**Solar water monitoring buoy**

**Who needs it, and why**
- Fish farmers and managers of ornamental lakes and small reservoirs lose stock when the water turns bad overnight. They run their buoys themselves and pay for every repair.

**Goals**
- A moored, solar-powered buoy reads oxygen with temperature, pH and ammonium every 15 minutes. It sends the values and its position over the mobile network.
- A blue light shows where it is at night.
- Readings stay usable for a month between visits, in water that grows algae.
- Measuring depth is set by hand, down to at least 200 mm below the surface.
- One person in a boat can bring the probes aboard without tools.
- It runs through three sunless days.
- Worn or broken items can be replaced singly.

**Limits**
- 100 a year.
- At most 1,050 mm wide, 800 mm long and 850 mm high with the probes raised; at most 18 kg, for two people to carry.
- It can be set down on the bank without resting on its probes.
- A 3 kg bird perched on the solar panel must not overturn it.
- It survives a 100 N knock from a boat, on the light or on the probes at full depth, and a mooring pull of 300 N, ahead or straight down.
- Sheltered fresh water, sun and rain. Electronics to IP66, on a 12 V supply.

**Must fit**
- Three of our own probes: 29 mm diameter, 222 mm long, Modbus on RS-485, 12 to 24 V, 50 mA each.
- The site's mooring line, which ends in an 8 mm shackle.

**Cost**
- A mid-priced product.

**Maker**
- We are a small instrument firm with an assembly bench and a test pond. Outside suppliers cover machining, castings, plastics moulding, sheet metal, welding, extrusions, rubber, circuit boards and finishing.

## Design

**A bird, a boat and a line**

The pond is gentle, so three other loads size this buoy. A 3 kg bird on the edge of the panel tries to pitch it over. A boat gives 100 N to the light, high up, or to the probes, deep down; both are long levers on thin members. The mooring pulls 300 N. Since the owner pays for repairs, what gets hit or worn should come off by itself.

**Two hulls, with open water between**

One hull that fills the 1,050 by 800 mm would be stable enough. But it needs a large mould with a well for the probes, and one bad crack scraps it. I choose two equal floats, 344 mm across and 720 long, with centres 594 apart. One mould makes both, and a damaged float comes off with two bolts. The width is 2 × (297 + 172) = 938 mm.

Length is what resists the bird. With the panel's front edge 351 mm ahead of the middle, it gives 3 × 9.81 × 0.351 = 10.3 N m. I estimate the peak righting moment at 14 N m bow down, still to be tested.

The floats are rotomoulded in HDPE with a 3 mm wall. At 200 a year, a pressureless mould suits better than blow-moulding tools. The process asks for an even wall, and for 3 degrees of draft on the recesses, because the float shrinks onto those cores. At each end the recesses leave an upright fin 26 mm thick. The bolt tunnel through it is moulded, so the air chamber stays shut. A stainless sleeve in each tunnel takes the clamping force, and the rear tunnel is 6 mm longer, for scatter in the shrinkage.

**The frame**

The frame is mainly 20 × 2 mm square tube and 25 × 3 angle in 6061, TIG welded and powder coated. I estimate 2 kg. In stainless at the same sizes it would weigh 2 × 7.9 / 2.7 = 5.9 kg and break the mass limit. Two crossbars carry a tray 246 by 680 mm. Each takes an M8 bolt 15.5 mm deep in a welded plug at each end.

The pad eye hangs under a bar 285 mm ahead of the middle, so the buoy lies head to wind with its probes trailing. A straight 300 N down, with some 10 kg of frame and equipment, puts about 165 N on each front bolt. Its bare shank is the leanest place: 165 N × 35 mm / 26.6 mm³ = 217 MPa, about half of what a class 70 stainless bolt bears. The crossbar sees 165 × 174 / 740 = 39 MPa. Pulled ahead, each front bolt takes 150 N at most, and the eye's legs 300 × 25 / (2 × 50.3) = 75 MPa.

The light stands on a 14 × 3 mm aluminium tube. It is held by a clamp at 367 mm above the keels and stands in a short arm near the deck. At the very top of the lens, 395 mm above the clamp, 100 N gives 39.5 N m / 241 mm³ = 164 MPa, which 6061-T6 bears. The clamp then passes 340 N into a plate that is forked round the right rear post. From the side this twists the post with 340 × 0.211 = 72 N m, or 72,000 / 1,296 = 56 MPa in shear. That is close to what welded 6061 stands, and bending comes on top. Both have to be worked out together, and the post's wall thickened if need be; this joint then gets the first proof load.

Bonded to the mast, the lamp would have to be changed with it, and the plug would have to come off its lead to pass the arm. So the lamp's holder is a 21 mm cap over the mast's end, held by one M3 screw, with an O-ring above the screw and a small plug in the lead below it. At worst, 100 N on top of the lens loads the screw with 100 N × 54 mm / 8 mm = 675 N, or 134 MPa, which stainless bears. The plug has to rise 36 mm to leave the mast; about 60 mm of spare lead hangs under the arm, to be pushed up.

**Probes: down, clean, and back up**

Hanging the probes on a cable is light and reaches deep, but they swing in a wake and can strike the floats. I put them on a rigid staff, a 20 mm square stainless tube that slides in an acetal guide at the stern. A knob screw with a dog point enters one of six holes, 45 mm apart. The point pins the staff, and the cone behind it clamps it.

A knock at the guard's foot, fully lowered, acts 297.5 mm below the guide. That is 29.8 N m, or about 60 MPa at a knob hole; three times that for the hole's edge is still under the 205 MPa of 304. The guide hangs on one M8 stud. Its heel bears only 10 mm behind the stud, so the same knock pulls 38.5 N m / 0.010 m = 3.85 kN, or 105 MPa in the thread. A hand nut frees guide and probes together, and they lift straight out between panel and crossbar.

Against algae, a copper guard alone only slows growth on the faces. I add a brush that sweeps all three. The probes stand on a 40 mm radius round a sealed gear motor. If the brush fouls and drags with 3 N at 49 mm, it needs 0.15 N m; the motor is rated at 0.4 and peaks at 1. At that peak the M3 cross screw in the arm carries 183 N on each side of the shaft, about 36 MPa. Two 696 bearings carry the shaft, a lip seal keeps the water out, and a magnet and reed sensor tell the controller where the brush is. Gravity doesn't load the axis, so it needs no brake. The arm, housing and probe holder are acetal, milled or turned; moulds make no sense at 100 a year. A perforated stainless guard surrounds the brush and the probes' tips.

**Power and the dry box**

I budget 12 Wh a day, with the radios awake 2 minutes in 15. Half of a 12 V 7 Ah lead battery is 42 Wh, or 3.5 days. A 20 W module gives 1.1 A, about 13 W into the battery, so roughly an hour of full sun replaces a day's use. It lies at 5 degrees, to shed rain, and roofs the box.

A stock plastic enclosure is the rival for the box. It would need a carrier and a drilled wall, while folded and welded 5052 sheet takes any size within the tray's 240 mm. The lid lands on standoffs that squeeze a 3 mm gasket to 2. The box stands 75 mm ahead of the middle with the battery in its front half, to balance the probes at the stern.

Five sealed M12 sockets in the rear wall let probes, wiper and light be unplugged with the box shut. The probes share one bus and one pin-out, so they may change places. The antennas stand at the stern, clear of the panel's frame. Their leads run down the rear posts and rise out of a drip loop into their jacks.

**Putting it together**

The frame is welded and coated, then takes the eye and the guide's stud. Press nuts and standoffs go into the flat floor and rim before the box is welded. The electronics are built on a plate and lowered in, the box is screwed into the tray, and the antennas and the panel's lead are connected before the lid goes on. Mast, panel and floats follow. The probe assembly goes in last, as it will afloat. Its leads stay plugged in while it is brought over the stern.

**Against the brief**

The model still has the pad eye; the bridle called for below isn't in it yet.

- Size: met, at 938 wide, 723 long and 770 mm high against 1,050, 800 and 850.
- Mass: estimated at 16 kg against 18; to be weighed.
- Volume: suits 100 a year; the float is the only made piece that needs a mould.
- Depth: met at 272 mm against 200, if it floats at the estimated 90 mm above its keels. Deeper layers stay out of reach.
- Bank: met on level ground, which the guard clears by 18.5 mm. The keels are curved, though, and if the buoy is rocked about 4 degrees stern down, the guard touches. Each keel still needs a foot near the stern to stop that.
- Probes aboard without tools: met. Taking off the guard or a probe then needs a key.
- Three sunless days: not shown, though the budget gives 3.5. Radios and a 12-hour light take 9.8 of its 12 Wh, which leaves the probes' 2.25 W only 37 s per reading, and the logger nothing. Running times have to be worked out and consumption measured; the battery may have to grow.
- Bird: to be tested. Like any twin float, the buoy doesn't right itself once overturned.
- Knock on the probes: staff and stud meet it by calculation; guide, holder and guard are to be tested.
- Knock on the light: the mast and the lamp's screw meet it by calculation; the post, the lamp's joint and the bonded lens are to be tested. It is a knock, not a steady push that the buoy could stand up to.
- Mooring: eye and frame hold 300 N ahead, by calculation. But the eye's bar sits 59 mm above the water, and 300 N × 0.059 m = 18 N m bow down exceeds the estimated 14, so the bridle must pull lower; how far that pitches the buoy is to be tested. Straight down it is missed: eye and frame hold, but 300 N × 0.285 m = 86 N m is far more than the floats can right, and draws the bow under. The site needs a line of three times the depth. That only avoids such a pull, so before release the eye must give way to a bridle, fixed to lugs that hang from both sides of the tray at the middle of the floats and joined ahead of the bow, where it takes the shackle. Pulled down, it sinks the floats evenly; pulled ahead, it can still turn the bow to the wind. How deep they then sink, how high the bridle must be fixed for the pull ahead, whether the tray bears it there, and whether the buoy lies head to wind and a slack bridle stays clear of the probes have to be worked out.
- Readings and position every 15 minutes: probes, radios and antennas are drawn; the logger's circuit and software are still to be worked out and tested.
- IP66 (also at the lamp's joint), radio reception and the light's range: to be tested.
- Sun: the floats need UV-stabilised HDPE, which the model doesn't specify yet.
- A month between visits: to be tested. The brush leaves the outer 5 mm of each face unswept; whether the probes sense there has to be checked.
- Repair: met for floats, probes, brush and light; the lamp comes off with one screw and its plug. Battery and fuse are the weak spot, since the panel must come off first.
- Interfaces: met for the three probes (29.3 mm bores; 15 V, with 200 mA for their 150), the 8 mm shackle (an eye 22 mm wide) and the 12 V supply.
- Cost: not costed, so a mid price isn't shown; suppliers' quotes are needed.

design.py (build123d, millimetres) builds the pieces and their assembly, and ends with product, the parts list, where each made piece names the folder of its shop programs. Part 1 of 3:

FILE: design.py
"""Solar water monitoring buoy: two floats, a welded frame, a sealed logger box under a solar module, a beacon mast and a wiped sonde."""

import functools
import math

from build123d import *


FLOAT_R, FLOAT_X = 172, 297
FLOAT_HALF = 360
FULLNESS = 0.82  # weight of the hull's conic; 0.71 would be an ellipse
FLOAT_WALL = 3
FIN = 26
TROUGH = [(-182, 230), (182, 230), (116, 88), (-116, 88)]  # y, z of the recess on each side of the upper rib
POCKET = [(430, 46), (286, 36), (286, -84), (430, -94)]  # y, z of the recess on each side of a fin; its floor is under water
CORNER_R, ROOT_R, RIM_R = 24, 5, 6
DRAFT = 3  # of the recesses, whose cores the float shrinks onto
SEAM_W, SEAM_H = 1.6, 0.5
FLOAT_Z = FLOAT_R + SEAM_H
FLOAT_HOLE, FLOAT_SLOT = 12.4, 6  # the rear hole is so much longer, for the scatter of the shrinkage
SLEEVE_D, FIN_SLEEVE_WALL, BAR_SLEEVE_WALL = 12, 1.5, 2.5  # tubes that keep the bolts from crushing fin and mooring bar
VENT_D, VENT_X = 8, 55  # the mould's vent, in the rear pocket
VENT_Y = POCKET[1][0] - (VENT_X - FIN / 2) * math.tan(math.radians(DRAFT))

# Frame, of aluminium; every hollow is shut or drains
TUBE, TUBE_WALL, TUBE_R = 20, 2, 2.4
BAR_SPAN, BAR_Z = 524, 165
BAR_Y = FLOAT_HALF - 30  # the rear crossbar mirrors the front one
BAR_HOLE, BAR_CHAMFER = SLEEVE_D + 0.2, 15  # for a sleeve, whose welds are dressed flush
PLUG_HEAD, PLUG_EDGE = 4, 2
PLUG_SPIGOT, PLUG_SIDE = 12, TUBE - 2 * TUBE_WALL - 0.4
ANGLE, ANGLE_T = 25, 3
TRAY_W, TRAY_L = 246, 2 * BAR_Y + TUBE
TRAY_Z = BAR_Z + TUBE / 2
DECK_Z = TRAY_Z + ANGLE_T
POST_X, FRONT_POST_Y = (TRAY_W - TUBE) / 2 - ANGLE_T, (TUBE - TRAY_L) / 2 + ANGLE_T
POST_PITCH = 466  # the rear posts stand under the end of the module, and leave the stern open to the hand
ROOF_Y, REAR_POST_Y = FRONT_POST_Y + POST_PITCH / 2, FRONT_POST_Y + POST_PITCH
POST_VENT, POST_VENT_Z = 4, 3  # vent and drain at each post's foot, on the side that isn't welded
TILT, ROOF_Z = 5, 361  # the plane of the posts' tops, and its height midway between them
POST_RISE = POST_PITCH / 2 * math.tan(math.radians(TILT))
FRONT_POST, REAR_POST = ROOF_Z - DECK_Z - POST_RISE, ROOF_Z - DECK_Z + POST_RISE
RAIL_T, RAIL_W, RAIL_HALF, RAIL_EAR, RAIL_HOLE = 4, 22, 172, 36, 8
RAIL_Y = POST_PITCH / 2 / math.cos(math.radians(TILT))
PANEL_BOLT_X, PANEL_BOLT_IN = 162, 25
PANEL_BOLTS = [(i * PANEL_BOLT_X, j * (RAIL_Y - PANEL_BOLT_IN)) for i in (-1, 1) for j in (-1, 1)]
RIVET_HOLE, RIVET_HEAD = 9, 10  # for M6 blind rivet nuts with a small countersunk head
MOORING_L, MOORING_Y = 230, 45 - BAR_Y
EYE_PLATE, EYE_BOLT, EYE_ROD, EYE_R, EYE_LEG = (80, 26, 4), 31, 8, 15, 10  # pad eye for an 8 mm shackle
REAR_POST_BACK = REAR_POST_Y + TUBE / 2

# Solar module
PANEL_W, PANEL_L, PANEL_H, PANEL_FRONT = 350, 500, 22, -256
PANEL_LIP, PANEL_WALL, PANEL_GROOVES, PANEL_SEAM = 8, 1.5, (4.5, 8, 16), 0.4
PANEL_FLANGE, LAMINATE_T = 22, 4.5
CELL_W, CELL_L, CELL_T, CELL_GAP, CELL_MARGIN, CELL_COLUMNS, CELL_ROWS = 75, 48, 0.3, 3, 14, 4, 9
CELLS_L = CELL_ROWS * (CELL_L + CELL_GAP) - CELL_GAP
CELL_CLIP, RIBBON_W, RIBBON_X = 4, 1.4, 19
BED_EDGE, BED_T = 1.5, 0.5  # silicone round the laminate's edge
GLASS_Z = PANEL_H - PANEL_WALL - BED_T
LAMINATE = [size - 2 * (PANEL_WALL + BED_EDGE) for size in (PANEL_W, PANEL_L)]
JUNCTION, JUNCTION_Y, JUNCTION_STUB, JUNCTION_PLUG = (56, 44, 18), 200, 10, 40  # with an M12 x 1 socket

# Mast and beacon
MAST_D, MAST_L, MAST_X = 14, 548, 200
MAST_WALL, GROMMET_LIP = 3, 1.5
MAST_Y = TRAY_L / 2 + TUBE / 2
ARM_Z = TRAY_Z + ANGLE - TUBE / 2
ARM_IN, ARM_OUT, ARM_SOCKET, ARM_HOLE = 102, 14, 14.5, 8  # lengths each way from the mast
GUSSET_T = 4
MAST_Z = ARM_Z - TUBE / 2 + TUBE_WALL + GROMMET_LIP
CLAMP_H, CLAMP_R, CLAMP_Z, CLAMP_EAR, PINCH_X = 15, 10, 367, 20, 14
CLAMP_BORE, CLAMP_SLIT, CLAMP_FOOT, CLAMP_SCREWS = 14.1, 1.5, 70, (-60, -24)
CLAMP_JAWS = 12
CLAMP_SCREW_Y = (CLAMP_R - CLAMP_JAWS / 2) / 2
BRACE_T, BRACE_END, BRACE_LIP = 6, -15, 14  # the plate from the right rear post to the clamp; its end counts from the mast
BRACE_PRONG, BRACE_FORK = 8, TUBE + 0.4  # its inner prong, and the slot that takes the post
BRACE_Z = CLAMP_Z - CLAMP_H / 2 - BRACE_T
TIE_X, TIE_W, LEAD_Y = 140, 3.6, BAR_Y + TUBE / 2 + 2  # the beacon's lead is tied behind the rear crossbar
HOLDER_D, HOLDER_L = 21, 24
LAMP_SEAT, LAMP_HEAD = 10, 6  # a flat for the head of an M3 x 6 screw, which ends flush with the mast's bore
LAMP_GROOVE_Z, LAMP_GROOVE_W, LAMP_GROOVE_D = 12, 2, 16.4  # for a 14 x 1.5 O-ring above the screw, squeezed by 20%
LAMP_PLUG, LAMP_SLACK = 20, 35  # length of the plug inside the mast, and depth of the loop of spare lead under the arm
HOLDER_SOCKET, HOLDER_BORE, SPIGOT_D, SPIGOT_L, LEAD_HOLE = 16, 14.2, 12, 5, 6
LENS_D, LENS_L, LENS_R = 18, 30, 4
LENS_BORE, LENS_DEPTH = 12.1, 26
HOLDER_Z = MAST_Z + MAST_L - HOLDER_SOCKET
LENS_Z = HOLDER_Z + HOLDER_L

# Antennas: at the stern, well away from the module's frame, with open sky round them
DOME, DOME_AT = (46, 28, 8), (149, MAST_Y - 50)  # GNSS, on the mast brace: diameter, height and edge radius
STUB, STUB_AT = (30, 44, 10), (-140, MAST_Y - 30)  # LTE, on an arm of its own, away from the mast
STUB_Z, STUB_PAD, ANTENNA_STUD = 342, 34, 15  # the arm's top, the width of its end, and the length of the M12 studs
COAX_D, PIGTAIL_D, COAX_TIE_Z = 2.8, 1.13, 290  # RG174 outside, tied to the rear posts, and micro coax inside the box

# Box
BOX_W, BOX_L, BOX_Y, WALL_H = 208, 236, -75, 158
WALL_T, WALL_R, FLOOR_T, RIM_T, LID_T = 1.2, 2, 1.5, 2, 2
FLANGE, RIM_IN, FLANGE_R = 15, 8, 8
APRON = 25  # the floor runs on forward, and keeps the splash from coming up through the tray
GASKET_T, GASKET_GAP = 3, 2  # closed-cell EPDM, squeezed by a third when the lid lands on the rim's standoffs
LID_STOP, BOX_FOOT = 7.1, 3  # diameter of these standoffs, and the gap that drains the tray
FLOOR_Z = DECK_Z + BOX_FOOT
WALL_Z = FLOOR_Z + FLOOR_T
RIM_Z = WALL_Z + WALL_H
LID_Z = RIM_Z + RIM_T + GASKET_GAP
BACK_Y = BOX_Y + BOX_L / 2
SCREW_X, SCREW_Y = (BOX_W + FLANGE) / 2, (BOX_L + FLANGE) / 2
LID_SCREWS = [(s * SCREW_X, k * 100) for s in (-1, 1) for k in (-1, 0, 1)] + [(k * 76, s * SCREW_Y) for s in (-1, 1) for k in (-1, 0, 1)]
TRAY_HOLES = (-190, -30, 30, 190)  # two holes a side take the box, the others drain
BOX_SCREWS = [(s * SCREW_X, y - BOX_Y) for s in (-1, 1) for y in TRAY_HOLES[::2]]
LOW_ROW, MID_ROW, HIGH_ROW = 232, 274, 314  # heights of the entries in the rear wall
PORTS = {"oxygen": (-66, LOW_ROW), "pH": (-22, LOW_ROW), "ammonium": (66, LOW_ROW), "wiper": (22, LOW_ROW), "beacon": (84, MID_ROW)}  # M12 panel sockets
AERIALS = {"LTE": (-84, MID_ROW), "GNSS": (84, HIGH_ROW)}  # SMA bulkhead jacks
GLAND_AT, BREATHER_AT, SWITCH_AT = (-42, HIGH_ROW), (42, HIGH_ROW), (-84, HIGH_ROW)
GLAND_HOLE, PORT_HOLE, SMA_HOLE = 12.2, 16.2, 6.6  # for M12, M16 and 1/4-36 threads
WASHER_T, WASHER_GAP = 1.2, 1  # the gland's rubber washer, free and squeezed
SMA_D, SMA_PITCH, SMA_FLATS, SMA_THREAD, SMA_TAIL = 6.35, 25.4 / 36, 8, 11, 8  # SMA to IEC 61169-15, 1/4-36 UNS; the jack's lengths each way from its flange
SMA_GRIP, SMA_PLUG_L, SMA_NUT = 4, 20, 2  # how far the plug goes onto the jack, its length behind that, and the jack's nut
UFL_D, UFL_H, UFL_IN = 2.6, 2.5, 4  # a U.FL socket with its plug, so far in from the edge of each radio
PORT_H, PORT_THREAD, PLUG_THREAD, PLUG_L = 13, 10, 7, 40  # M12 x 1 connectors to IEC 61076-2-101

# Inside the box; x and y count from its middle
PLATE_W, PLATE_L, PLATE_T, SPACER = 190, 214, 1.5, 6
PLATE_Z = WALL_Z + SPACER
SHELF_TOP = PLATE_Z + PLATE_T
STUDS = [(x, y) for x in (-87, 87) for y in (-99, 99)]  # welded on, so that no hole passes the floor
BATTERY, BATTERY_Y, POLE_X, POLE_Y = (151, 65, 94), -56, -64, 23  # the usual 12 V 7 Ah block
STRAP_W, STRAP_T, STRAP_R, STRAP_SCREW = 30, 2, 2, 88
PAD_X, PAD_T, PAD_GAP = 55, 6, 4.2  # foam near the strap's legs, drawn at its free thickness and squeezed by 30%
CHEEK_W, CHEEK_H, CHEEK_HALF = 30, 20, BATTERY[1] / 2 + 0.5
STRAP_HALF, STRAP_H = BATTERY[0] / 2 + 0.5, BATTERY[2] + PAD_GAP
CHARGER, CHARGER_AT, CHARGER_SCREW, TERMINAL_X, TERMINAL_PITCH = (58, 82, 22), (-62, 46), 37, 21, 10
FUSE_AT, FUSE_SCREW, FUSE_POLE = (-64, -9), 24, 14
BOARD, BOARD_AT, BOARD_HOLES = (100, 80, 1.6), (27, 60), (92, 72)
MODEM, MODEM_AT, MODEM_HOLES = (50, 32, 1.6), (54, -2), (43, 25)
GNSS, GNSS_AT, GNSS_HOLES = (38, 28, 1.6), (-2, -2), (31, 21)
STANDOFF, BOARD_R = 8, 3
BOARD_Z = PLATE_Z + STANDOFF
MODEM_PLUG, GNSS_PLUG = ("XH", 5), ("PH", 4)  # at both ends of each radio's lead, which fits neither a probe's socket nor the other radio's
SOCKETS = {"J1": (("XH", 2), -44, 16, 90), "J2": (("XH", 4), -29, -33, 0), "J3": (("XH", 4), -12, -33, 0), "J4": (("XH", 4), 5, -33, 0), "J5": (("XH", 7), 25, -33, 0),
           "J6": (("XH", 2), 44, 14, 90), "J7": (MODEM_PLUG, 44, -10, 90), "J8": (GNSS_PLUG, -44, -10, 90)}  # JST series and poles, x, y, angle
JST_PITCH, JST_W = {"XH": 2.5, "PH": 2}, {"XH": 5.8, "PH": 4.5}
JST_BODY, JST_H = {"XH": 7, "PH": 6}, {"XH": 10, "PH": 8}  # a header's height, without and with its plug
STRAP_SCREWS = [(s * STRAP_SCREW, BATTERY_Y) for s in (-1, 1)]
UNIT_SCREWS = [(CHARGER_AT[0], CHARGER_AT[1] + s * CHARGER_SCREW) for s in (-1, 1)] + [(FUSE_AT[0] + s * FUSE_SCREW, FUSE_AT[1]) for s in (-1, 1)]
STANDOFFS = [(x + i * w / 2, y + j * l / 2) for (x, y), (w, l) in ((BOARD_AT, BOARD_HOLES), (MODEM_AT, MODEM_HOLES), (GNSS_AT, GNSS_HOLES)) for i in (-1, 1) for j in (-1, 1)]

# Sonde, raised
STAFF_Y, STAFF_OFF, TRAVEL = BAR_Y - 50, 44, 225  # behind the module, with finger room before the rear crossbar
OVERRUN = 0.5  # from the first and the last setting to the stops, well within the 2 that the knob's point draws in
SONDE_Y = STAFF_Y - STAFF_OFF
STAFF_HOLE, STAFF_WAY, WAY_R, WAY_CORNER = 5.2, 20.4, 3.5, 7.3  # the way's corners are relieved, so that the staff bears on its flats
STAFF_SEAT, SEAT_R, HEAD_WAY = 20.4, 2.2, 9.5  # its pocket in the probe holder, and the way in for the screw there
GUIDE_W, GUIDE_H, GUIDE_FRONT, GUIDE_RISER, GUIDE_R = 64, 70, 17, 17, 5  # its way is GUIDE_H long; front and riser count from the staff
GUIDE_SEAT, GUIDE_FOOT, GUIDE_HOLE, GUIDE_PLAY = 87, 24, 8.5, 0.5  # its foot hangs on an M8 stud on the tray's rear ledge, and lifts off with the sonde
GUIDE_SHOULDER, GUIDE_BACK = TRAY_L / 2 - ANGLE - GUIDE_PLAY - STAFF_Y, TRAY_L / 2 + GUIDE_R - STAFF_Y  # before the ledge, and beyond its heel
RIM_GAP = GUIDE_W + 2  # in the tray's rear rim, so that the foot bears on the whole ledge behind the stud
GUIDE_Z, LIFT = DECK_Z - GUIDE_SEAT, 230  # lifted so far, the guard is clear of rim and stud
GUIDE_STUD, STUD_Z = 60, BAR_Z - TUBE / 2 - 1.6  # a bolt from below, on a washer
STAR_D, STAR_H, STAR_HUB_D, STAR_HUB = 40, 12, 18, 10  # the hand wheels of depth knob and guide nut
CARRIER_D, CARRIER_T, CARRIER_FLAT = 142, 20, 66  # the probe holder
CARRIER_Z = GUIDE_Z - OVERRUN - CARRIER_T
STAFF_SCREW_Z = 13
CROSS_HOLE, CROSS_OFF = 6.4, 0.5  # an M6 bolt through holder and staff carries the sonde, and lies so far behind the staff screw's head
TONGUE, TONGUE_Y, TONGUE_R = 33, 30, 8.5  # half the width of the holder under that bolt, where this starts, and its root radius
HANDLE_L, HANDLE_W, HANDLE_T, HANDLE_BOSS, HANDLE_HOLE = 110, 16, 4, 30, 20.3  # it lifts the sonde, and lands on the guide as the lower stop
STAFF_L = CARRIER_T + GUIDE_H + TRAVEL + 2 * OVERRUN + HANDLE_T
NOTCH_D, NOTCH_CONE, NOTCH_STEPS, MARK_D = 7.2, 9.6, 5, 2.5  # countersunk holes for the knob, and marks that meet the guide's top when one is in line
KNOB_D, KNOB_STUD, DOG_D, DOG_L = 10, 40, 7, 5  # M10 with a dog point as ISO 4028: the dog pins the staff, and the cone behind it clamps it
KNOB_Z, KNOB_TURNS = 45, 5  # on the guide's right, so that it passes the crossbar when the sonde is lifted out
KNOB_X = TUBE / 2 - (NOTCH_CONE - DOG_D) / 2 - DOG_L + KNOB_STUD  # its hub stays clear of the guide
NOTCHES = [CARRIER_T + OVERRUN + KNOB_Z + k * TRAVEL / NOTCH_STEPS for k in range(NOTCH_STEPS + 1)]
MARKS = [z + GUIDE_H - KNOB_Z for z in NOTCHES[1:-1]]
PROBE_D, PROBE_L, PROBE_BORE = 29, 222, 29.3
PROBE_CIRCLE, PROBE_ANGLES, TIP_Z, PROBE_PLUG = 40, (180, 270, 0), CARRIER_Z - 28, 24
LEAD_ARCH, PROBE_SLACK = 310, 50  # the top of the wiper's lead; the probes' leads arch so much higher and hang so much lower
GUARD_R, GUARD_T, GUARD_H, GUARD_PLATE = 58, 1, 49, 1.5
GUARD_HOLE, GUARD_COLUMNS, GUARD_ROWS, GUARD_PITCH = 9, 20, 3, 14
GUARD_SCREW_R, GUARD_SCREW_ANGLE = 65, 22.5
GUARD_Z = CARRIER_Z - GUARD_PLATE - GUARD_H
REST_TIP, REST_W, REST_TENON, REST_PLAY = 50.7, 12, 6, 0.2  # a tongue in the guard under the rim of each probe's face sets its height
REST_Z = TIP_Z - GUARD_PLATE

# Wiper; heights count from the underside of its nose
NOSE_Z = TIP_Z - 6
COLUMN_D, COLUMN_BORE, COLUMN_SEAT, COLLAR_D = 46, 39, 46.2, 50
COLUMN_MOUTH, MOUTH_Z, COLUMN_LEAD = 41, 17.5, 3  # wider than the O-ring where the screw holes break in, then a lead-in of 18 degrees
ROOF_RECESS, ROOF_RECESS_H = 16, 1.15  # for a 12 x 1.5 O-ring under the gland, squeezed by 23%
MOTOR_ROOM, COLUMN_STEP = 30, 42.5  # the narrower bore round the motor, and where it starts
KEY_Z, KEY_DEPTH = CARRIER_Z + STAFF_SCREW_Z - NOSE_Z, 4  # blind hole for the tip of the staff's screw
NOSE_HOLE, MOUNT_HOLE = 9.5, 9  # depths of the M3 holes
NOSE_TIP, NOSE_CONE, NOSE_FLANGE, NOSE_L, NOSE_SPIGOT = 26, 6, 10, 36, 38.9
NOSE_PILOT, PILOT_Z, KEYWAY_CONE = COLUMN_MOUTH - 0.1, MOUTH_Z - 0.5, 4.2
NOSE_SCREW_Z, NOSE_SCREW_ANGLE, GROOVE_Z, GROOVE_W, GROOVE_D = 13.5, 135, 22, 2.65, 35.8  # groove for a 35 x 2 O-ring
SEAL_D, SEAL_W, SEAL_BITE, NECK_D = 16, 5, 0.3, 12  # shaft seal 6 x 16 x 5 with its rubber coat's oversize
BEARING_SEAT, BEARING_W, BEARING_Z, CHAMBER_D = 14.96, 5, 8, 23  # two 696 bearings, 0.04 tight
RING_GROOVE, RING_W, CHAMBER_Z = 15.5, 1.1, 21.5  # a snap ring keeps them on their shoulder
COLLAR_Z, COLUMN_ROOF, COLUMN_TOP = CARRIER_Z + CARRIER_T - NOSE_Z, 114, 122
SHAFT_D, SHAFT_JOURNAL = 5.97, 6.005  # ground: h9 under the seal, k5 in the bearings
SHAFT_END, SHAFT_SHOULDER, SHAFT_HEAD, SHAFT_TOP = -12, 8, 10, 32
SHAFT_STEP, SHAFT_CROSS = 2, 3.1
SHAFT_TIP, SHAFT_LEAD = 5.47, 1.5  # the cross-drilled end passes inside the seal's lip of 5.8, which then rides up a cone
SHAFT_SEAT = BEARING_Z + 2 * BEARING_W
MOTOR_D, MOTOR_L, MOTOR_SHAFT, MOTOR_STUB, MOTOR_PILOT, MOTOR_SCREWS = 25, 66, 4, 12, 7, 17  # 25GA-370 gear motor
MOUNT_D, MOUNT_T, MOUNT_SCREWS = 38, 2, 31
MOTOR_Z = NOSE_L + MOUNT_T
COUPLING_DEPTH, COUPLING_SCREW_Z = 8, 29
SWEEP_R, SWEEP_W, SWEEP_T, SWEEP_BORE = 54, 14, 10, 5.5  # the wiper arm
BRUSH_L, BRUSH_W, BRUSH_H, BRUSH_PLAY = 28, 6, 8, 0.1  # the brush's back, which lies flush in the arm's slot
BRUSH_Y, BRUSH_BITE = 37, 1  # it sweeps inside the probes' rests, and its bristles stand so far above their faces
TUFT_D, TUFT_ROOT, TUFT_COUNT, TUFT_STEP, TUFT_ROWS = 1.5, 3, 16, 1.5, 2.4  # tufts of 0.08 nylon in two staggered rows; all together press with about 0.5 N
TUFTS = [((k % 2 - 0.5) * TUFT_ROWS, (k - (TUFT_COUNT - 1) / 2) * TUFT_STEP) for k in range(TUFT_COUNT)]
HOME_R, HOME_ANGLE, HOME_Z, HOME_HOLE, MAGNET_SEAT = 14.7, 45, 6.5, 3.1, 5.92  # a reed sensor in the nose finds a magnet in the arm
MAGNET, SENSOR, SENSOR_SLEEVE = (6, 3), (3, 9), (1.4, 3.3, 24)  # the sleeve keeps the sensor down, and bushes its lead through the motor plate
BRUSH_Z = SHAFT_END + SWEEP_T - BRUSH_H
TUFT_L = TIP_Z + BRUSH_BITE - NOSE_Z - (SHAFT_END + SWEEP_T) + TUFT_ROOT

# Holes
CLEAR = {3: 3.4, 4: 4.5, 5: 5.5, 6: 6.6, 8: 9}
CLINCH_HOLE = {3: 4.2, 4: 5.4, 5: 6.4}
PITCH = {3: 0.5, 4: 0.7, 5: 0.8, 6: 1, 8: 1.25, 10: 1.5, 12: 1.5, 16: 1.5}
BASE = (Align.CENTER, Align.CENTER, Align.MIN)
HANG = (Align.CENTER, Align.CENTER, Align.MAX)
UP, DOWN, LEFT, RIGHT, FRONT, BACK = (0, 0, 1), (0, 0, -1), (-1, 0, 0), (1, 0, 0), (0, -1, 0), (0, 1, 0)
POCKET_WAY = (math.sin(math.radians(DRAFT)), math.cos(math.radians(DRAFT)), 0)  # square to the wall that has the vent


def facing(point, way):
    """A place whose z points along way; its x stays level."""
    return Plane(point, x_dir=(1, 0, 0) if way[2] else (-way[1], way[0], 0), z_dir=way).location


def polar(r, angle, z=0):
    return r * math.cos(math.radians(angle)), r * math.sin(math.radians(angle)), z


def radial(r, angle, z):
    """A place on a circle about z that looks outward."""
    return facing(polar(r, angle, z), polar(1, angle))


def turned(*profile):
    """A body of revolution about z through (radius, z)."""
    with BuildPart() as part:
        with BuildSketch(Plane.XZ):
            Polygon(*profile, align=None)
        revolve(axis=Axis.Z)
    return part.part


# ---------------------------------------------------------------- floats

def recess(outline, inset):
    """What one mould half presses into the hull, from the fin outward."""
    with BuildPart() as part:
        with BuildSketch(Plane.YZ.offset(FIN / 2 - inset)) as section:
            Polygon(*outline, align=None)
            fillet(section.vertices(), CORNER_R)
            if inset:
                offset(amount=inset)
        extrude(amount=FLOAT_R, dir=RIGHT, taper=-DRAFT)
        fillet(part.faces().sort_by(Axis.X)[0].edges(), ROOT_R + inset)
    return part.part


def hull_outline(inset, sides):
    """The hull's section through its axis: one half, or both."""
    r, half = FLOAT_R - inset, FLOAT_HALF - inset
    with BuildSketch(Plane.YZ) as outline:
        with BuildLine():
            for side in sides:
                for end in (-half, half):
                    Bezier((end, 0), (end, side * r), (0, side * r), weights=[1, FULLNESS, 1])
            if len(sides) == 1:
                Line((-half, 0), (half, 0))
        make_face()
    return outline.sketch


def fin_holes(inset=0):
    with BuildSketch(Plane.YZ) as holes:
        with Locations((-BAR_Y, BAR_Z - FLOAT_Z)):
            Circle(FLOAT_HOLE / 2 + inset)
        with Locations((BAR_Y, BAR_Z - FLOAT_Z)):
            SlotCenterToCenter(FLOAT_SLOT, FLOAT_HOLE + 2 * inset)
    return holes.sketch


@functools.cache
def hull(inset=0):
    """The float as a solid; with an inset, the air inside it. The wall runs through each bolt hole, so the air stays shut in."""
    with BuildPart() as part:
        revolve(hull_outline(inset, [-1]), axis=Axis.Y)
        recesses = [recess(outline, inset) for outline in (TROUGH, POCKET, [(-y, z) for y, z in POCKET])]
        add(recesses + [mirror(r, Plane.YZ, mode=Mode.PRIVATE) for r in recesses], mode=Mode.SUBTRACT)
        skin = part.faces().filter_by(GeomType.REVOLUTION)
        fillet([e for e in skin.edges() if abs(e.center().X) > 1], RIM_R - inset)
        extrude(fin_holes(inset), amount=FIN, both=True, mode=Mode.SUBTRACT)
        if inset:  # the melt fills the corners round the holes
            fillet(part.edges(Select.NEW), inset / 2)
        else:
            with BuildSketch(Plane.YZ):  # the parting line stands as a fine bead
                add(Plane.YZ.to_local_coords(hull_outline(-SEAM_H, [-1, 1])))
                add(Plane.YZ.to_local_coords(hull_outline(1, [-1, 1])), mode=Mode.SUBTRACT)
            extrude(amount=SEAM_W / 2, both=True)
    return part.part


def make_float():
    with BuildPart() as part:
        add(hull())
        add(hull(FLOAT_WALL), mode=Mode.SUBTRACT)
        with Locations(facing((VENT_X, VENT_Y, 0), POCKET_WAY)):
            Cylinder(VENT_D / 2, 4 * FLOAT_WALL, mode=Mode.SUBTRACT)
    return part.part


def round_tube(d, wall, length):
    with BuildPart() as part:
        with BuildSketch():
            Circle(d / 2)
            Circle(d / 2 - wall, mode=Mode.SUBTRACT)
        extrude(amount=length)
    return part.part


def make_fin_sleeve():
    return round_tube(SLEEVE_D, FIN_SLEEVE_WALL, FIN)


# ---------------------------------------------------------------- frame

def tube_section():
    with BuildSketch() as section:
        RectangleRounded(TUBE, TUBE, TUBE_R)
        RectangleRounded(TUBE - 2 * TUBE_WALL, TUBE - 2 * TUBE_WALL, TUBE_R - TUBE_WALL, mode=Mode.SUBTRACT)
    return section.sketch


def make_front_crossbar():
    with BuildPart() as part:
        extrude(Plane.YZ * tube_section(), amount=BAR_SPAN / 2 - PLUG_HEAD, both=True)
    return part.part


def sleeve_places(*along):
    """On the upper and the lower wall of a bar."""
    return [facing((x, 0, j * TUBE / 2), (0, 0, j)) for x in along for j in (-1, 1)]


def make_rear_crossbar():
    """A sleeve is welded through it for the staff guide's stud, and keeps the water out of it."""
    with BuildPart() as part:
        add(make_front_crossbar())
        with Locations(*sleeve_places(0)):
            CounterSinkHole(BAR_HOLE / 2, BAR_CHAMFER / 2, TUBE / 2, 90)
    return part.part


def make_mooring_bar():
    """Lies on both side ledges of the tray, open at its ends; two sleeves are welded through it for the eye's screws."""
    with BuildPart() as part:
        extrude(Plane.YZ * tube_section(), amount=MOORING_L / 2, both=True)
        with Locations(*sleeve_places(-EYE_BOLT, EYE_BOLT)):
            CounterSinkHole(BAR_HOLE / 2, BAR_CHAMFER / 2, TUBE / 2, 90)
    return part.part


def make_bar_sleeve():
    return round_tube(SLEEVE_D, BAR_SLEEVE_WALL, TUBE)


def make_stud_sleeve():
    with BuildPart() as part:
        Cylinder(SLEEVE_D / 2, TUBE, align=BASE)
        Hole(8 / 2)  # M8
    return part.part


def make_bar_plug():
    with BuildPart() as part:
        with BuildSketch():
            RectangleRounded(TUBE, TUBE, TUBE_R)
        extrude(amount=PLUG_HEAD)
        fillet(part.faces().sort_by(Axis.Z)[-1].edges(), PLUG_EDGE)
        with BuildSketch():
            RectangleRounded(PLUG_SIDE, PLUG_SIDE, TUBE_R)
        extrude(amount=-PLUG_SPIGOT)
        chamfer(part.faces().sort_by(Axis.Z)[0].edges(), 0.5)
        Hole(8 / 2)  # M8
    return part.part


def tray_angle(length):
    """A mitred length of angle: its heel on the x axis, its ledge toward +y."""
    with BuildPart() as part:
        with BuildSketch(Plane.YZ):
            Polygon((0, 0), (ANGLE, 0), (ANGLE, ANGLE_T), (ANGLE_T, ANGLE_T), (ANGLE_T, ANGLE), (0, ANGLE), align=None)
        extrude(amount=length / 2, both=True)
        with BuildSketch():
            Trapezoid(length, ANGLE, 45, align=(Align.CENTER, Align.MIN))
        extrude(amount=ANGLE, mode=Mode.INTERSECT)
    return part.part


def make_tray_end():
    return tray_angle(TRAY_W)


def make_tray_stern():
    """The tray's rear end, with a gap in its rim for the staff guide's foot, and a hole for the stud."""
    with BuildPart() as part:
        add(tray_angle(TRAY_W))
        with Locations((0, 0, ANGLE_T)):
            Box(RIM_GAP, ANGLE, ANGLE, align=BASE, mode=Mode.SUBTRACT)
        with Locations((0, TUBE / 2)):
            Hole(CLEAR[8] / 2)
    return part.part


def make_tray_side():
    with BuildPart() as part:
        add(tray_angle(TRAY_L))
        with Locations(*[(x, TRAY_W / 2 - SCREW_X) for x in TRAY_HOLES]):
            Hole(CLEAR[6] / 2)  # wide for M5, to take up the weldment's scatter
    return part.part


def post(length, inward):
    with BuildPart() as part:
        extrude(tube_section(), amount=length + TUBE)
        split(bisect_by=Plane.XY.offset(length).rotated((TILT, 0, 0)), keep=Keep.BOTTOM)
        with Locations(facing((0, inward * TUBE / 2, POST_VENT_Z), (0, inward, 0))):
            Hole(POST_VENT / 2, TUBE / 4)
    return part.part


def make_front_post():
    return post(FRONT_POST, 1)


def make_rear_post():
    return post(REAR_POST, -1)


def make_panel_rail():
    """Caps two posts; its ears reach in under the module's long sides."""
    with BuildPart() as part:
        with BuildSketch() as plan:
            Rectangle(2 * RAIL_HALF, RAIL_W)
            with GridLocations(2 * PANEL_BOLT_X, 0, 2, 1):
                Rectangle(2 * (RAIL_HALF - PANEL_BOLT_X), RAIL_EAR, align=(Align.CENTER, Align.MIN))
            fillet(plan.vertices(), 6)
            with Locations(*[(x, PANEL_BOLT_IN) for x in (-PANEL_BOLT_X, PANEL_BOLT_X)]):
                Circle(RAIL_HOLE / 2, mode=Mode.SUBTRACT)
        extrude(amount=RAIL_T)
    return part.part


def make_antenna_arm():
    """Lies level from the left rear post to the LTE antenna, from which x and y count; the notch takes the corner of the post."""
    x, y, r = -POST_X - TUBE / 2 - STUB_AT[0], REAR_POST_BACK - STUB_AT[1], STUB_PAD / 2
    with BuildPart() as part:
        with BuildSketch() as plan:
            Polygon((x + BRACE_LIP, y), (r, 0), (r, r), (-r, r), (-r, 0), (x - BRACE_LIP, y - TUBE), (x, y - TUBE), (x, y), align=None)
            fillet(plan.vertices().group_by(Axis.Y)[-1], 12)
            fillet(plan.vertices().group_by(Axis.Y)[0].sort_by(Axis.X)[0], 4)
            Circle(GLAND_HOLE / 2, mode=Mode.SUBTRACT)
        extrude(amount=BRACE_T, dir=UP)
    return part.part


def brace_plan():
    """x and y count from the mast; the fork is welded to three faces of the post, so that it takes a knock from the side too."""
    x, y = POST_X - MAST_X, REAR_POST_BACK - MAST_Y
    with BuildSketch() as plan:
        Polygon((x - TUBE / 2 - BRACE_PRONG, y - TUBE), (x + TUBE / 2 + BRACE_LIP, y - TUBE), (BRACE_END, -CLAMP_R), (BRACE_END, CLAMP_R + CLAMP_SCREW_Y), (-CLAMP_FOOT, CLAMP_R + CLAMP_SCREW_Y), align=None)
        fillet(plan.vertices(), 4)
        with Locations((x, y - TUBE)):
            Rectangle(BRACE_FORK, 2 * TUBE, mode=Mode.SUBTRACT)
        with Locations(*[(at, CLAMP_SCREW_Y) for at in CLAMP_SCREWS]):
            Circle(CLEAR[5] / 2, mode=Mode.SUBTRACT)
        with Locations((DOME_AT[0] - MAST_X, DOME_AT[1] - MAST_Y)):
            Circle(GLAND_HOLE / 2, mode=Mode.SUBTRACT)
    return plan.sketch


def make_mast_brace():
    """Lies level from the right rear post to the mast, and carries the clamp and the GNSS antenna."""
    with BuildPart() as part:
        extrude(brace_plan(), amount=BRACE_T, dir=UP)
    return part.part


def make_mast_arm():
    """The mast drops through its upper wall and stands on the grommet in the lower one."""
    with BuildPart() as part:
        extrude(Plane.YZ.offset(-ARM_IN) * tube_section(), amount=ARM_IN + ARM_OUT, dir=RIGHT)
        Cylinder(ARM_SOCKET / 2, TUBE, align=BASE, mode=Mode.SUBTRACT)
        Hole(ARM_HOLE / 2)
    return part.part


def make_arm_gusset():
    """Shuts the mast arm's end, and stands on the rear crossbar; x runs rearward from the crossbar's back, y up from its top."""
    low, top, toe = ANGLE - TUBE, ANGLE, TUBE_R - TUBE
    with BuildPart() as part:
        with BuildSketch() as side:
            Polygon((toe, 0), (0, 0), (TUBE, low), (TUBE, top), (0, top), (toe, low), align=None)
            fillet(side.vertices().group_by(Axis.X)[-1], TUBE_R)
        extrude(amount=GUSSET_T)
    return part.part


# ---------------------------------------------------------------- mast

def make_mast():
    with BuildPart() as part:
        add(round_tube(MAST_D, MAST_WALL, MAST_L))
        chamfer(part.edges().group_by(Axis.Z)[-1], 0.5)  # a lead-in for the lamp's O-ring
        with Locations(facing((0, -MAST_D, MAST_L - HOLDER_SOCKET / 2), FRONT)):
            Hole(3 / 2, MAST_D)  # M3, in the front wall only
    return part.part


def clamp_plan(bore=CLAMP_BORE):
    with BuildSketch() as plan:
        Circle(CLAMP_R)
        with Locations((0, CLAMP_R)):
            Rectangle(CLAMP_FOOT, CLAMP_R + CLAMP_JAWS / 2, align=Align.MAX)
        Rectangle(CLAMP_EAR, CLAMP_JAWS, align=(Align.MIN, Align.CENTER))
        fillet([v for v in plan.vertices() if 1 < abs(v.X) and v.X < CLAMP_EAR - 1], 1.5)
        Circle(bore / 2, mode=Mode.SUBTRACT)
        Rectangle(2 * CLAMP_EAR, CLAMP_SLIT, align=(Align.MIN, Align.CENTER), mode=Mode.SUBTRACT)
    return plan.sketch


def make_mast_clamp():
    """A slit collar with a long foot; one M4 screw draws its jaws shut."""
    with BuildPart() as part:
        extrude(clamp_plan(), amount=CLAMP_H, dir=UP)
        with BuildSketch(Plane.XZ):  # the ear ends in a half round
            with Locations((CLAMP_EAR - CLAMP_H / 2, CLAMP_H / 2)):
                Rectangle(CLAMP_H, 2 * CLAMP_H, align=(Align.MIN, Align.CENTER))
                Circle(CLAMP_H / 2, mode=Mode.SUBTRACT)
        extrude(amount=CLAMP_R, both=True, mode=Mode.SUBTRACT)
        with Locations(*[(x, CLAMP_SCREW_Y) for x in CLAMP_SCREWS]):
            Hole(CLEAR[5] / 2)
        with Locations(facing((PINCH_X, -CLAMP_R, CLAMP_H / 2), FRONT)):
            Hole(4 / 2)  # M4
            Hole(CLEAR[4] / 2, CLAMP_R)
    return part.part


def make_lamp_holder():
    with BuildPart() as part:
        Cylinder(HOLDER_D / 2, HOLDER_L, align=BASE)
        Cylinder(SPIGOT_D / 2, HOLDER_L + SPIGOT_L, align=BASE)
        chamfer(part.edges().sort_by(Axis.Z)[-1], 0.5)
        Cylinder(HOLDER_BORE / 2, HOLDER_SOCKET, align=BASE, mode=Mode.SUBTRACT)
        chamfer(part.edges().group_by(Axis.Z)[0], 0.3)
        Hole(LEAD_HOLE / 2)
        with Locations((0, 0, LAMP_GROOVE_Z)):
            Cylinder(LAMP_GROOVE_D / 2, LAMP_GROOVE_W, align=BASE, mode=Mode.SUBTRACT)
        with Locations(facing((0, -HOLDER_D, HOLDER_SOCKET / 2), FRONT)):
            Hole(CLEAR[3] / 2, HOLDER_D)
            Hole(LAMP_HEAD / 2, HOLDER_D - LAMP_SEAT)
    return part.part


def make_lens():
    with BuildPart() as part:
        Cylinder(LENS_D / 2, LENS_L, align=BASE)
        fillet(part.edges().sort_by(Axis.Z)[-1], LENS_R)
        Cylinder(LENS_BORE / 2, LENS_DEPTH, align=BASE, mode=Mode.SUBTRACT)
        chamfer(part.edges().group_by(Axis.Z)[0], 0.3)
    return part.part


# ---------------------------------------------------------------- box

ENTRIES = [(x, z - WALL_Z, d) for d, places in ((GLAND_HOLE, (GLAND_AT, BREATHER_AT)), (SMA_HOLE, AERIALS.values()), (PORT_HOLE, (*PORTS.values(), SWITCH_AT))) for x, z in places]


def box_wall(entries):
    """Half of the box's wall: an end with half of each side; y is its height."""
    with BuildPart() as part:
        with BuildSketch(Plane.XZ):
            with Locations((0, BOX_L / 2)):
                RectangleRounded(BOX_W, BOX_L, WALL_R + WALL_T)
                RectangleRounded(BOX_W - 2 * WALL_T, BOX_L - 2 * WALL_T, WALL_R, mode=Mode.SUBTRACT)
        extrude(amount=-WALL_H)
        split(bisect_by=Plane.XY.offset(BOX_L / 2), keep=Keep.BOTTOM)
        for x, y, d in entries:
            with Locations((x, y)):
                Hole(d / 2)
    return part.part


def make_front_wall():
    return box_wall([])


def make_rear_wall():
    return box_wall(ENTRIES)


def box_plate(thickness, holes, window=False, apron=0):
    """A plate with the outline of the box's flanges; holes: (places, diameter)."""
    with BuildPart() as part:
        with BuildSketch():
            with Locations((0, -apron / 2)):
                RectangleRounded(BOX_W + 2 * FLANGE, BOX_L + 2 * FLANGE + apron, FLANGE_R)
            if window:
                RectangleRounded(BOX_W - 2 * RIM_IN, BOX_L - 2 * RIM_IN, 4, mode=Mode.SUBTRACT)
            for places, d in holes:
                with Locations(*places):
                    Circle(d / 2, mode=Mode.SUBTRACT)
        extrude(amount=thickness)
    return part.part


def make_box_floor():
    return box_plate(FLOOR_T, [(BOX_SCREWS, CLINCH_HOLE[5])], apron=APRON)


def make_box_rim():
    return box_plate(RIM_T, [(LID_SCREWS, LID_STOP)], window=True)


def make_gasket():
    return box_plate(GASKET_T, [(LID_SCREWS, LID_STOP + 0.4)], window=True)


def make_lid():
    return box_plate(LID_T, [(LID_SCREWS, 5)])


def make_mounting_plate():
    with BuildPart() as part:
        with BuildSketch():
            RectangleRounded(PLATE_W, PLATE_L, 6)
            for places, d in ((STUDS, 5), (STRAP_SCREWS, CLINCH_HOLE[4]), (UNIT_SCREWS + STANDOFFS, CLINCH_HOLE[3])):
                with Locations(*places):
                    Circle(d / 2, mode=Mode.SUBTRACT)
        extrude(amount=PLATE_T)
    return part.part


def folded(plane, outline, inner, outer):
    """The section of a strip that is symmetric about its middle, rounded at the inner and outer corners of its bends."""
    with BuildSketch() as section:
        Polygon(*outline, align=None)
        for corners, r in ((inner, STRAP_R), (outer, STRAP_R + STRAP_T)):
            fillet([section.vertices().sort_by_distance(outline[k])[0] for k in corners], r)
        mirror(about=Plane.YZ)
    return plane * section.sketch


def make_battery_strap():
    """A hat section over the battery's length, between its poles, with a cheek down each side."""
    inner, outer, toe, top = STRAP_HALF, STRAP_HALF + STRAP_T, PLATE_W / 2, STRAP_H + STRAP_T
    hat = [(0, STRAP_H), (inner, STRAP_H), (inner, 0), (toe, 0), (toe, STRAP_T), (outer, STRAP_T), (outer, top), (0, top)]
    cheeks = [(0, STRAP_H), (CHEEK_HALF, STRAP_H), (CHEEK_HALF, top - CHEEK_H), (CHEEK_HALF + STRAP_T, top - CHEEK_H), (CHEEK_HALF + STRAP_T, top), (0, top)]
    with BuildPart() as part:
        extrude(folded(Plane.XZ, hat, (1, 5), (2, 6)), amount=STRAP_W / 2, both=True)
        extrude(folded(Plane.YZ, cheeks, (1,), (4,)), amount=CHEEK_W / 2, both=True)
        with GridLocations(2 * STRAP_SCREW, 0, 2, 1):
            Hole(CLEAR[4] / 2)
    return part.part


def make_battery_pad():
    with BuildPart() as part:
        with BuildSketch():
            RectangleRounded(STRAP_W, STRAP_W, 2)
        extrude(amount=PAD_T)
    return part.part


def bare_board(size, holes):
    with BuildPart() as part:
        with BuildSketch():
            RectangleRounded(*size[:2], BOARD_R)
            with GridLocations(*holes, 2, 2):
                Circle(3.2 / 2, mode=Mode.SUBTRACT)
        extrude(amount=size[2])
    return part.part


def make_logger_board():
    return bare_board(BOARD, BOARD_HOLES)


# ---------------------------------------------------------------- sonde

def make_staff():
    with BuildPart() as part:
        extrude(tube_section(), amount=STAFF_L)
        with Locations(facing((0, TUBE / 2, STAFF_SCREW_Z), BACK)):
            Hole(STAFF_HOLE / 2)
            Hole(HEAD_WAY / 2, TUBE / 2)
        with Locations(facing((0, CROSS_OFF, STAFF_SCREW_Z), RIGHT)):
            Hole(CROSS_HOLE / 2)
        with Locations(*[facing((TUBE / 2, 0, z), RIGHT) for z in NOTCHES]):
            CounterSinkHole(NOTCH_D / 2, NOTCH_CONE / 2, TUBE / 2, 90)
        with Locations(*[facing((-TUBE / 2, 0, z), LEFT) for z in MARKS]):
            Hole(MARK_D / 2, TUBE / 2)
    return part.part


def make_staff_handle():
    """Goes over the staff's top, and is welded from above, so that no bead meets the guide."""
    with BuildPart() as part:
        with BuildSketch() as plan:
            SlotOverall(HANDLE_L, HANDLE_W)
            Rectangle(HANDLE_BOSS, HANDLE_BOSS)
            fillet([v for v in plan.vertices() if abs(v.X) < HANDLE_BOSS], 3)
            RectangleRounded(HANDLE_HOLE, HANDLE_HOLE, TUBE_R, mode=Mode.SUBTRACT)
        extrude(amount=HANDLE_T)
    return part.part


def guide_plan(back):
    with BuildSketch() as plan:
        with Locations((0, (back - GUIDE_FRONT) / 2)):
            RectangleRounded(GUIDE_W, GUIDE_FRONT + back, GUIDE_R)
        Rectangle(STAFF_WAY, 2 * WAY_CORNER, mode=Mode.SUBTRACT)
        Rectangle(2 * WAY_CORNER, STAFF_WAY, mode=Mode.SUBTRACT)
        with GridLocations(2 * WAY_CORNER, 2 * WAY_CORNER, 2, 2):
            Circle(WAY_R, mode=Mode.SUBTRACT)
    return plan.sketch


def make_staff_guide():
    """Hangs before the rear crossbar; its foot lies across the tray's ledge, whose edge keeps its shoulder from turning."""
    with BuildPart() as part:
        extrude(guide_plan(GUIDE_SHOULDER), amount=GUIDE_SEAT, dir=UP)
        extrude(Plane.XY.offset(GUIDE_SEAT) * guide_plan(GUIDE_BACK), amount=GUIDE_FOOT, dir=UP)
        with Locations((0, GUIDE_RISER, GUIDE_H)):  # the step on which the handle lands
            Box(2 * GUIDE_W, GUIDE_W, GUIDE_H, align=(Align.CENTER, Align.MAX, Align.MIN), mode=Mode.SUBTRACT)
        bottom, step, *_ = part.faces().filter_by(Plane.XY).sort_by(Axis.Z)
        chamfer(bottom.edges() + step.inner_wires()[0].edges(), 0.5)
        with Locations((0, BAR_Y - STAFF_Y)):
            Hole(GUIDE_HOLE / 2)
        with Locations(facing((GUIDE_W / 2, 0, KNOB_Z), RIGHT)):
            Hole(KNOB_D / 2, GUIDE_W / 2)  # M10
    return part.part


def carrier_plan():
    with BuildSketch() as plan:
        Circle(CARRIER_D / 2)
        split(bisect_by=Plane.XZ.offset(-CARRIER_FLAT))
        with Locations(*[(s * (TONGUE + CARRIER_D / 2), TONGUE_Y + CARRIER_D / 2) for s in (-1, 1)]):
            RectangleRounded(CARRIER_D, CARRIER_D, TONGUE_R, mode=Mode.SUBTRACT)
        Circle(COLUMN_SEAT / 2, mode=Mode.SUBTRACT)
        with Locations(*[polar(PROBE_CIRCLE, a) for a in PROBE_ANGLES]):
            Circle(PROBE_BORE / 2, mode=Mode.SUBTRACT)
        with Locations((0, STAFF_OFF - TUBE / 2)):
            RectangleRounded(STAFF_SEAT, STAFF_SEAT, SEAT_R, align=(Align.CENTER, Align.MIN), mode=Mode.SUBTRACT)
    return plan.sketch

def make_probe_holder():
    """Three probes and the staff stand round the wiper. A screw draws the staff's wall onto the web, and its tip keys the wiper.
    The cross bolt behind that screw carries the weight, and leaves the screw no way out."""
    rim, mid = CARRIER_D / 2, CARRIER_T / 2
    with BuildPart() as part:
        extrude(carrier_plan(), amount=CARRIER_T, dir=UP)
        chamfer(part.faces().filter_by(Plane.XY).edges(), 0.5)
        with Locations(*[radial(rim, a, mid) for a in PROBE_ANGLES]):
            Hole(6 / 2, rim - PROBE_CIRCLE)  # M6
        with Locations(radial(CARRIER_FLAT, 90, STAFF_SCREW_Z)):
            Hole(5 / 2, CARRIER_FLAT)  # M5
            Hole(HEAD_WAY / 2, CARRIER_FLAT - STAFF_OFF)
        with Locations(facing((0, STAFF_OFF + CROSS_OFF, STAFF_SCREW_Z), RIGHT)):
            Hole(CROSS_HOLE / 2)
        with PolarLocations(GUARD_SCREW_R, 4, GUARD_SCREW_ANGLE):
            Hole(4 / 2)  # M4
    return part.part


GUARD_HOLES = [((column + row % 2 / 2) * 360 / GUARD_COLUMNS, GUARD_H / 2 + (row - (GUARD_ROWS - 1) / 2) * GUARD_PITCH)
               for row in range(GUARD_ROWS) for column in range(1 - row % 2, GUARD_COLUMNS)]  # angle from the seam, and height
REST_SLOTS = [((angle - 90) % 360, REST_Z + GUARD_PLATE / 2 - GUARD_Z) for angle in PROBE_ANGLES]


def make_guard_shell():
    """Rolled, with its welded seam at -y; in the sonde the seam looks rearward."""
    with BuildPart() as part:
        with BuildSketch():
            Circle(GUARD_R + GUARD_T)
            Circle(GUARD_R, mode=Mode.SUBTRACT)
        extrude(amount=GUARD_H)
        with Locations(*[radial(GUARD_R, 270 - angle, z) for angle, z in GUARD_HOLES]):
            Cylinder(GUARD_HOLE / 2, 4, mode=Mode.SUBTRACT)
        with Locations(*[radial(GUARD_R, 270 - angle, z) for angle, z in REST_SLOTS]):
            Box(REST_TENON + REST_PLAY, GUARD_PLATE + REST_PLAY, 4, mode=Mode.SUBTRACT)
    return part.part


def make_probe_rest():
    """Its tenon goes through the guard's shell from inside, and is welded outside; x counts from the guard's axis."""
    shoulder = math.sqrt(GUARD_R ** 2 - (REST_W / 2) ** 2)
    with BuildPart() as part:
        with BuildSketch() as plan:
            with Locations((REST_TIP, 0)):
                Rectangle(shoulder - REST_TIP, REST_W, align=(Align.MIN, Align.CENTER))
                fillet(plan.vertices().group_by(Axis.X)[0], 2)
                Rectangle(GUARD_R + GUARD_T + 1 - REST_TIP, REST_TENON, align=(Align.MIN, Align.CENTER))
        extrude(amount=GUARD_PLATE)
    return part.part


def make_guard_flange():
    with BuildPart() as part:
        with BuildSketch():
            Circle(CARRIER_D / 2)
            Circle(GUARD_R - 1, mode=Mode.SUBTRACT)
            with PolarLocations(GUARD_SCREW_R, 4, GUARD_SCREW_ANGLE):
                Circle(CLEAR[4] / 2, mode=Mode.SUBTRACT)
        extrude(amount=GUARD_PLATE)
    return part.part


def make_guard_floor():
    with BuildPart() as part:
        with BuildSketch():
            Circle(GUARD_R + GUARD_T + 1)
            Circle(GUARD_HOLE / 2, mode=Mode.SUBTRACT)
            for ring in (1, 2, 3):
                with PolarLocations(ring * GUARD_PITCH, 6 * ring):
                    Circle(GUARD_HOLE / 2, mode=Mode.SUBTRACT)
        extrude(amount=GUARD_PLATE)
    return part.part


def make_wiper_housing():
    """A cup, open below, that hangs in the probe holder by its collar."""
    with BuildPart() as part:
        with BuildSketch(Plane.XZ) as section:
            Polygon((COLUMN_MOUTH / 2, NOSE_FLANGE), (COLUMN_D / 2, NOSE_FLANGE), (COLUMN_D / 2, COLLAR_Z), (COLLAR_D / 2, COLLAR_Z), (COLLAR_D / 2, COLUMN_TOP),
                    (ROOF_RECESS / 2, COLUMN_TOP), (ROOF_RECESS / 2, COLUMN_TOP - ROOF_RECESS_H), (12 / 2, COLUMN_TOP - ROOF_RECESS_H), (12 / 2, COLUMN_ROOF), (MOTOR_ROOM / 2, COLUMN_ROOF),
                    (MOTOR_ROOM / 2, COLUMN_STEP), (COLUMN_BORE / 2, COLUMN_STEP), (COLUMN_BORE / 2, MOUTH_Z + COLUMN_LEAD), (COLUMN_MOUTH / 2, MOUTH_Z), align=None)  # M12 x 1.5 for the gland
            chamfer([section.vertices().sort_by_distance(p)[0] for p in ((COLUMN_MOUTH / 2, NOSE_FLANGE), (COLUMN_D / 2, NOSE_FLANGE), (COLLAR_D / 2, COLUMN_TOP))], 0.5)
        revolve(axis=Axis.Z)
        with Locations(radial(0, NOSE_SCREW_ANGLE, NOSE_SCREW_Z)):  # on the wet side of the O-ring
            Hole(CLEAR[3] / 2)
        with Locations(radial(COLUMN_D / 2, 90, KEY_Z)):
            Hole(CLEAR[5] / 2, KEY_DEPTH)
    return part.part


def make_wiper_nose():
    """Shuts the housing, and carries seal, bearings and motor."""
    r, pilot = NOSE_SPIGOT / 2, NOSE_PILOT / 2
    with BuildPart() as part:
        with BuildSketch(Plane.XZ) as section:
            Polygon((SEAL_D / 2, 0), (NOSE_TIP / 2, 0), (COLUMN_D / 2, NOSE_CONE), (COLUMN_D / 2, NOSE_FLANGE), (pilot, NOSE_FLANGE), (pilot, PILOT_Z), (r, PILOT_Z), (r, NOSE_L),
                    (CHAMBER_D / 2, NOSE_L), (CHAMBER_D / 2, CHAMBER_Z), (BEARING_SEAT / 2, CHAMBER_Z), (BEARING_SEAT / 2, BEARING_Z), (NECK_D / 2, BEARING_Z), (NECK_D / 2, SEAL_W), (SEAL_D / 2, SEAL_W), align=None)
            chamfer([section.vertices().sort_by_distance(p)[0] for p in ((SEAL_D / 2, 0), (pilot, PILOT_Z), (r, NOSE_L), (BEARING_SEAT / 2, CHAMBER_Z))], 0.5)
            with Locations((GROOVE_D / 2, GROOVE_Z)):
                Rectangle(r, GROOVE_W, align=Align.MIN, mode=Mode.SUBTRACT)
            with Locations((0, SHAFT_SEAT)):
                Rectangle(RING_GROOVE / 2, RING_W, align=Align.MIN, mode=Mode.SUBTRACT)
        revolve(axis=Axis.Z)
        with Locations(radial(r, 0, COUPLING_SCREW_Z)):  # the key's way to the coupling screw, on the dry side
            CounterSinkHole(CLEAR[3] / 2, KEYWAY_CONE / 2, r, 90)
        with Locations(polar(HOME_R, HOME_ANGLE, NOSE_L)):  # the home sensor's hole, dry as well
            Hole(HOME_HOLE / 2, NOSE_L - HOME_Z)
        with Locations(*[radial(pilot, NOSE_SCREW_ANGLE + a, NOSE_SCREW_Z) for a in (0, 180)]):
            Hole(3 / 2, NOSE_HOLE)  # M3
        with Locations(*[(0, s * MOUNT_SCREWS / 2, NOSE_L) for s in (-1, 1)]):
            Hole(3 / 2, MOUNT_HOLE)  # M3
    return part.part


def make_motor_plate():
    with BuildPart() as part:
        with BuildSketch():
            Circle(MOUNT_D / 2)
            Circle(MOTOR_PILOT / 2 + 0.1, mode=Mode.SUBTRACT)
            with GridLocations(MOTOR_SCREWS, 0, 2, 1):
                Circle(CLEAR[3] / 2, mode=Mode.SUBTRACT)
            with GridLocations(0, MOUNT_SCREWS, 1, 2):
                Circle(CLEAR[3] / 2, mode=Mode.SUBTRACT)
            with Locations(polar(HOME_R, HOME_ANGLE)):  # for the home sensor's sleeve
                Circle(CLEAR[3] / 2, mode=Mode.SUBTRACT)
        extrude(amount=MOUNT_T)
    return part.part


def make_wiper_shaft():
    with BuildPart() as part:
        for d, start in ((SHAFT_TIP, SHAFT_END), (SHAFT_D, SHAFT_END + SWEEP_T + SHAFT_LEAD), (SHAFT_JOURNAL, BEARING_Z), (SHAFT_SHOULDER, SHAFT_SEAT), (SHAFT_HEAD, SHAFT_SEAT + SHAFT_STEP)):
            with Locations((0, 0, start)):
                Cylinder(d / 2, SHAFT_TOP - start, align=BASE)
        with Locations((0, 0, SHAFT_END + SWEEP_T)):
            Cone(SHAFT_TIP / 2, SHAFT_D / 2, SHAFT_LEAD, align=BASE)
        chamfer([part.edges().sort_by(Axis.Z)[k] for k in (0, -1)], 0.5)
        with Locations((0, 0, SHAFT_TOP)):
            Hole(MOTOR_SHAFT / 2, COUPLING_DEPTH)
        with Locations(radial(SHAFT_HEAD / 2, 0, COUPLING_SCREW_Z)):
            Hole(3 / 2, SHAFT_HEAD / 2)  # M3, onto the motor's flat
        with Locations(radial(0, 0, SHAFT_END + SWEEP_T / 2)):
            Hole(SHAFT_CROSS / 2)
    return part.part


def make_wiper_arm():
    with BuildPart() as part:
        with BuildSketch():
            SlotCenterPoint((0, (SWEEP_R - SWEEP_W / 2) / 2), (0, 0), SWEEP_W)
            RectangleRounded(SWEEP_W, SWEEP_W, 3)
        extrude(amount=SWEEP_T)
        Hole(SWEEP_BORE / 2)
        with BuildSketch(Plane.XY.offset(SWEEP_T)):
            with Locations((0, BRUSH_Y)):
                SlotOverall(BRUSH_L + BRUSH_PLAY, BRUSH_W + BRUSH_PLAY, rotation=90)
        extrude(amount=-BRUSH_H, mode=Mode.SUBTRACT)
        with Locations((0, HOME_R, SWEEP_T)):
            Hole(MAGNET_SEAT / 2, MAGNET[1])
        with Locations(*[facing((0, y, SWEEP_T / 2), RIGHT) for y in (0, BRUSH_Y)]):  # through the shaft, and through the brush
            Hole(SHAFT_CROSS / 2)
    return part.part


# ---------------------------------------------------------------- bought units

def make_module_frame():
    with BuildPart() as part:
        Box(PANEL_W, PANEL_L, PANEL_H, align=BASE)
        for inset, z, height in ((PANEL_FLANGE, 0, PANEL_WALL), (PANEL_WALL, PANEL_WALL, PANEL_H - 2 * PANEL_WALL), (PANEL_LIP, PANEL_H - PANEL_WALL, PANEL_WALL)):
            with Locations((0, 0, z)):
                Box(PANEL_W - 2 * inset, PANEL_L - 2 * inset, height, align=BASE, mode=Mode.SUBTRACT)
        with BuildSketch(*[Plane.XY.offset(z) for z in PANEL_GROOVES]):
            Rectangle(PANEL_W + 1, PANEL_L + 1)
            Rectangle(PANEL_W - 0.8, PANEL_L - 0.8, mode=Mode.SUBTRACT)
        extrude(amount=2 * PANEL_SEAM, mode=Mode.SUBTRACT)
        with GridLocations(PANEL_W - 3 * PANEL_WALL, PANEL_L, 2, 2):  # the seams down its corners
            Box(PANEL_SEAM, PANEL_SEAM, PANEL_H, align=BASE, mode=Mode.SUBTRACT)
        with BuildSketch(Plane.XY.offset(PANEL_H)):  # the mitres, and the line along the lip
            Rectangle(PANEL_W - PANEL_LIP, PANEL_L - PANEL_LIP)
            Rectangle(PANEL_W - PANEL_LIP - 2 * PANEL_SEAM, PANEL_L - PANEL_LIP - 2 * PANEL_SEAM, mode=Mode.SUBTRACT)
            with Locations(*[Pos(i * PANEL_W / 2, j * PANEL_L / 2) * Rot(0, 0, 45 * i * j) for i in (-1, 1) for j in (-1, 1)]):
                Rectangle(4 * PANEL_LIP, PANEL_SEAM)
        extrude(amount=PANEL_SEAM, dir=DOWN, mode=Mode.SUBTRACT)
        with Locations(*[facing((x, y - PANEL_FRONT - PANEL_L / 2, 0), DOWN) for x, y in PANEL_BOLTS]):
            CounterSinkHole(RIVET_HOLE / 2, RIVET_HEAD / 2, 2 * PANEL_WALL, 90)  # its mounting holes, opened for the rivet nuts
    return part.part


def make_module_bed():
    """A channel of silicone that holds the laminate in the frame."""
    with BuildPart() as part:
        Box(PANEL_W - 2 * PANEL_WALL, PANEL_L - 2 * PANEL_WALL, LAMINATE_T + 2 * BED_T)
        Box(*LAMINATE, LAMINATE_T, mode=Mode.SUBTRACT)
        Box(PANEL_W - 2 * PANEL_LIP, PANEL_L - 2 * PANEL_LIP, PANEL_H, mode=Mode.SUBTRACT)
    return part.part


def block(length, width, height, corner=0):
    with BuildPart() as part:
        Box(length, width, height, align=BASE)
        if corner:
            fillet(part.edges().filter_by(Axis.Z), corner)
    return part.part


def make_end_cell():
    """The rear row keeps the wafer's clipped corners."""
    with BuildPart() as part:
        Box(CELL_W, CELL_L, CELL_T, align=BASE)
        chamfer(part.edges().filter_by(Axis.Z).group_by(Axis.Y)[-1], CELL_CLIP)
    return part.part


def make_junction_box():
    with BuildPart() as part:
        add(block(*JUNCTION, 4))
        with Locations(facing((-JUNCTION[0] / 2, 0, JUNCTION[2] / 2), LEFT)):
            Cylinder(12 / 2, JUNCTION_STUB, align=BASE)
    return part.part


def make_cable_tie():
    """Round a tube of the frame and the lead beside it."""
    length = LEAD_Y + 2 - (BAR_Y - TUBE / 2)
    with BuildPart() as part:
        with BuildSketch(Plane.YZ), Locations((length / 2, 0)):
            RectangleRounded(length + 2, TUBE + 2, TUBE_R + 1)
            RectangleRounded(length, TUBE, TUBE_R, mode=Mode.SUBTRACT)
        extrude(amount=TIE_W / 2, both=True)
        with Locations((0, length / 2, -TUBE / 2)):
            Box(6, 6, 4, align=HANG)
    return part.part
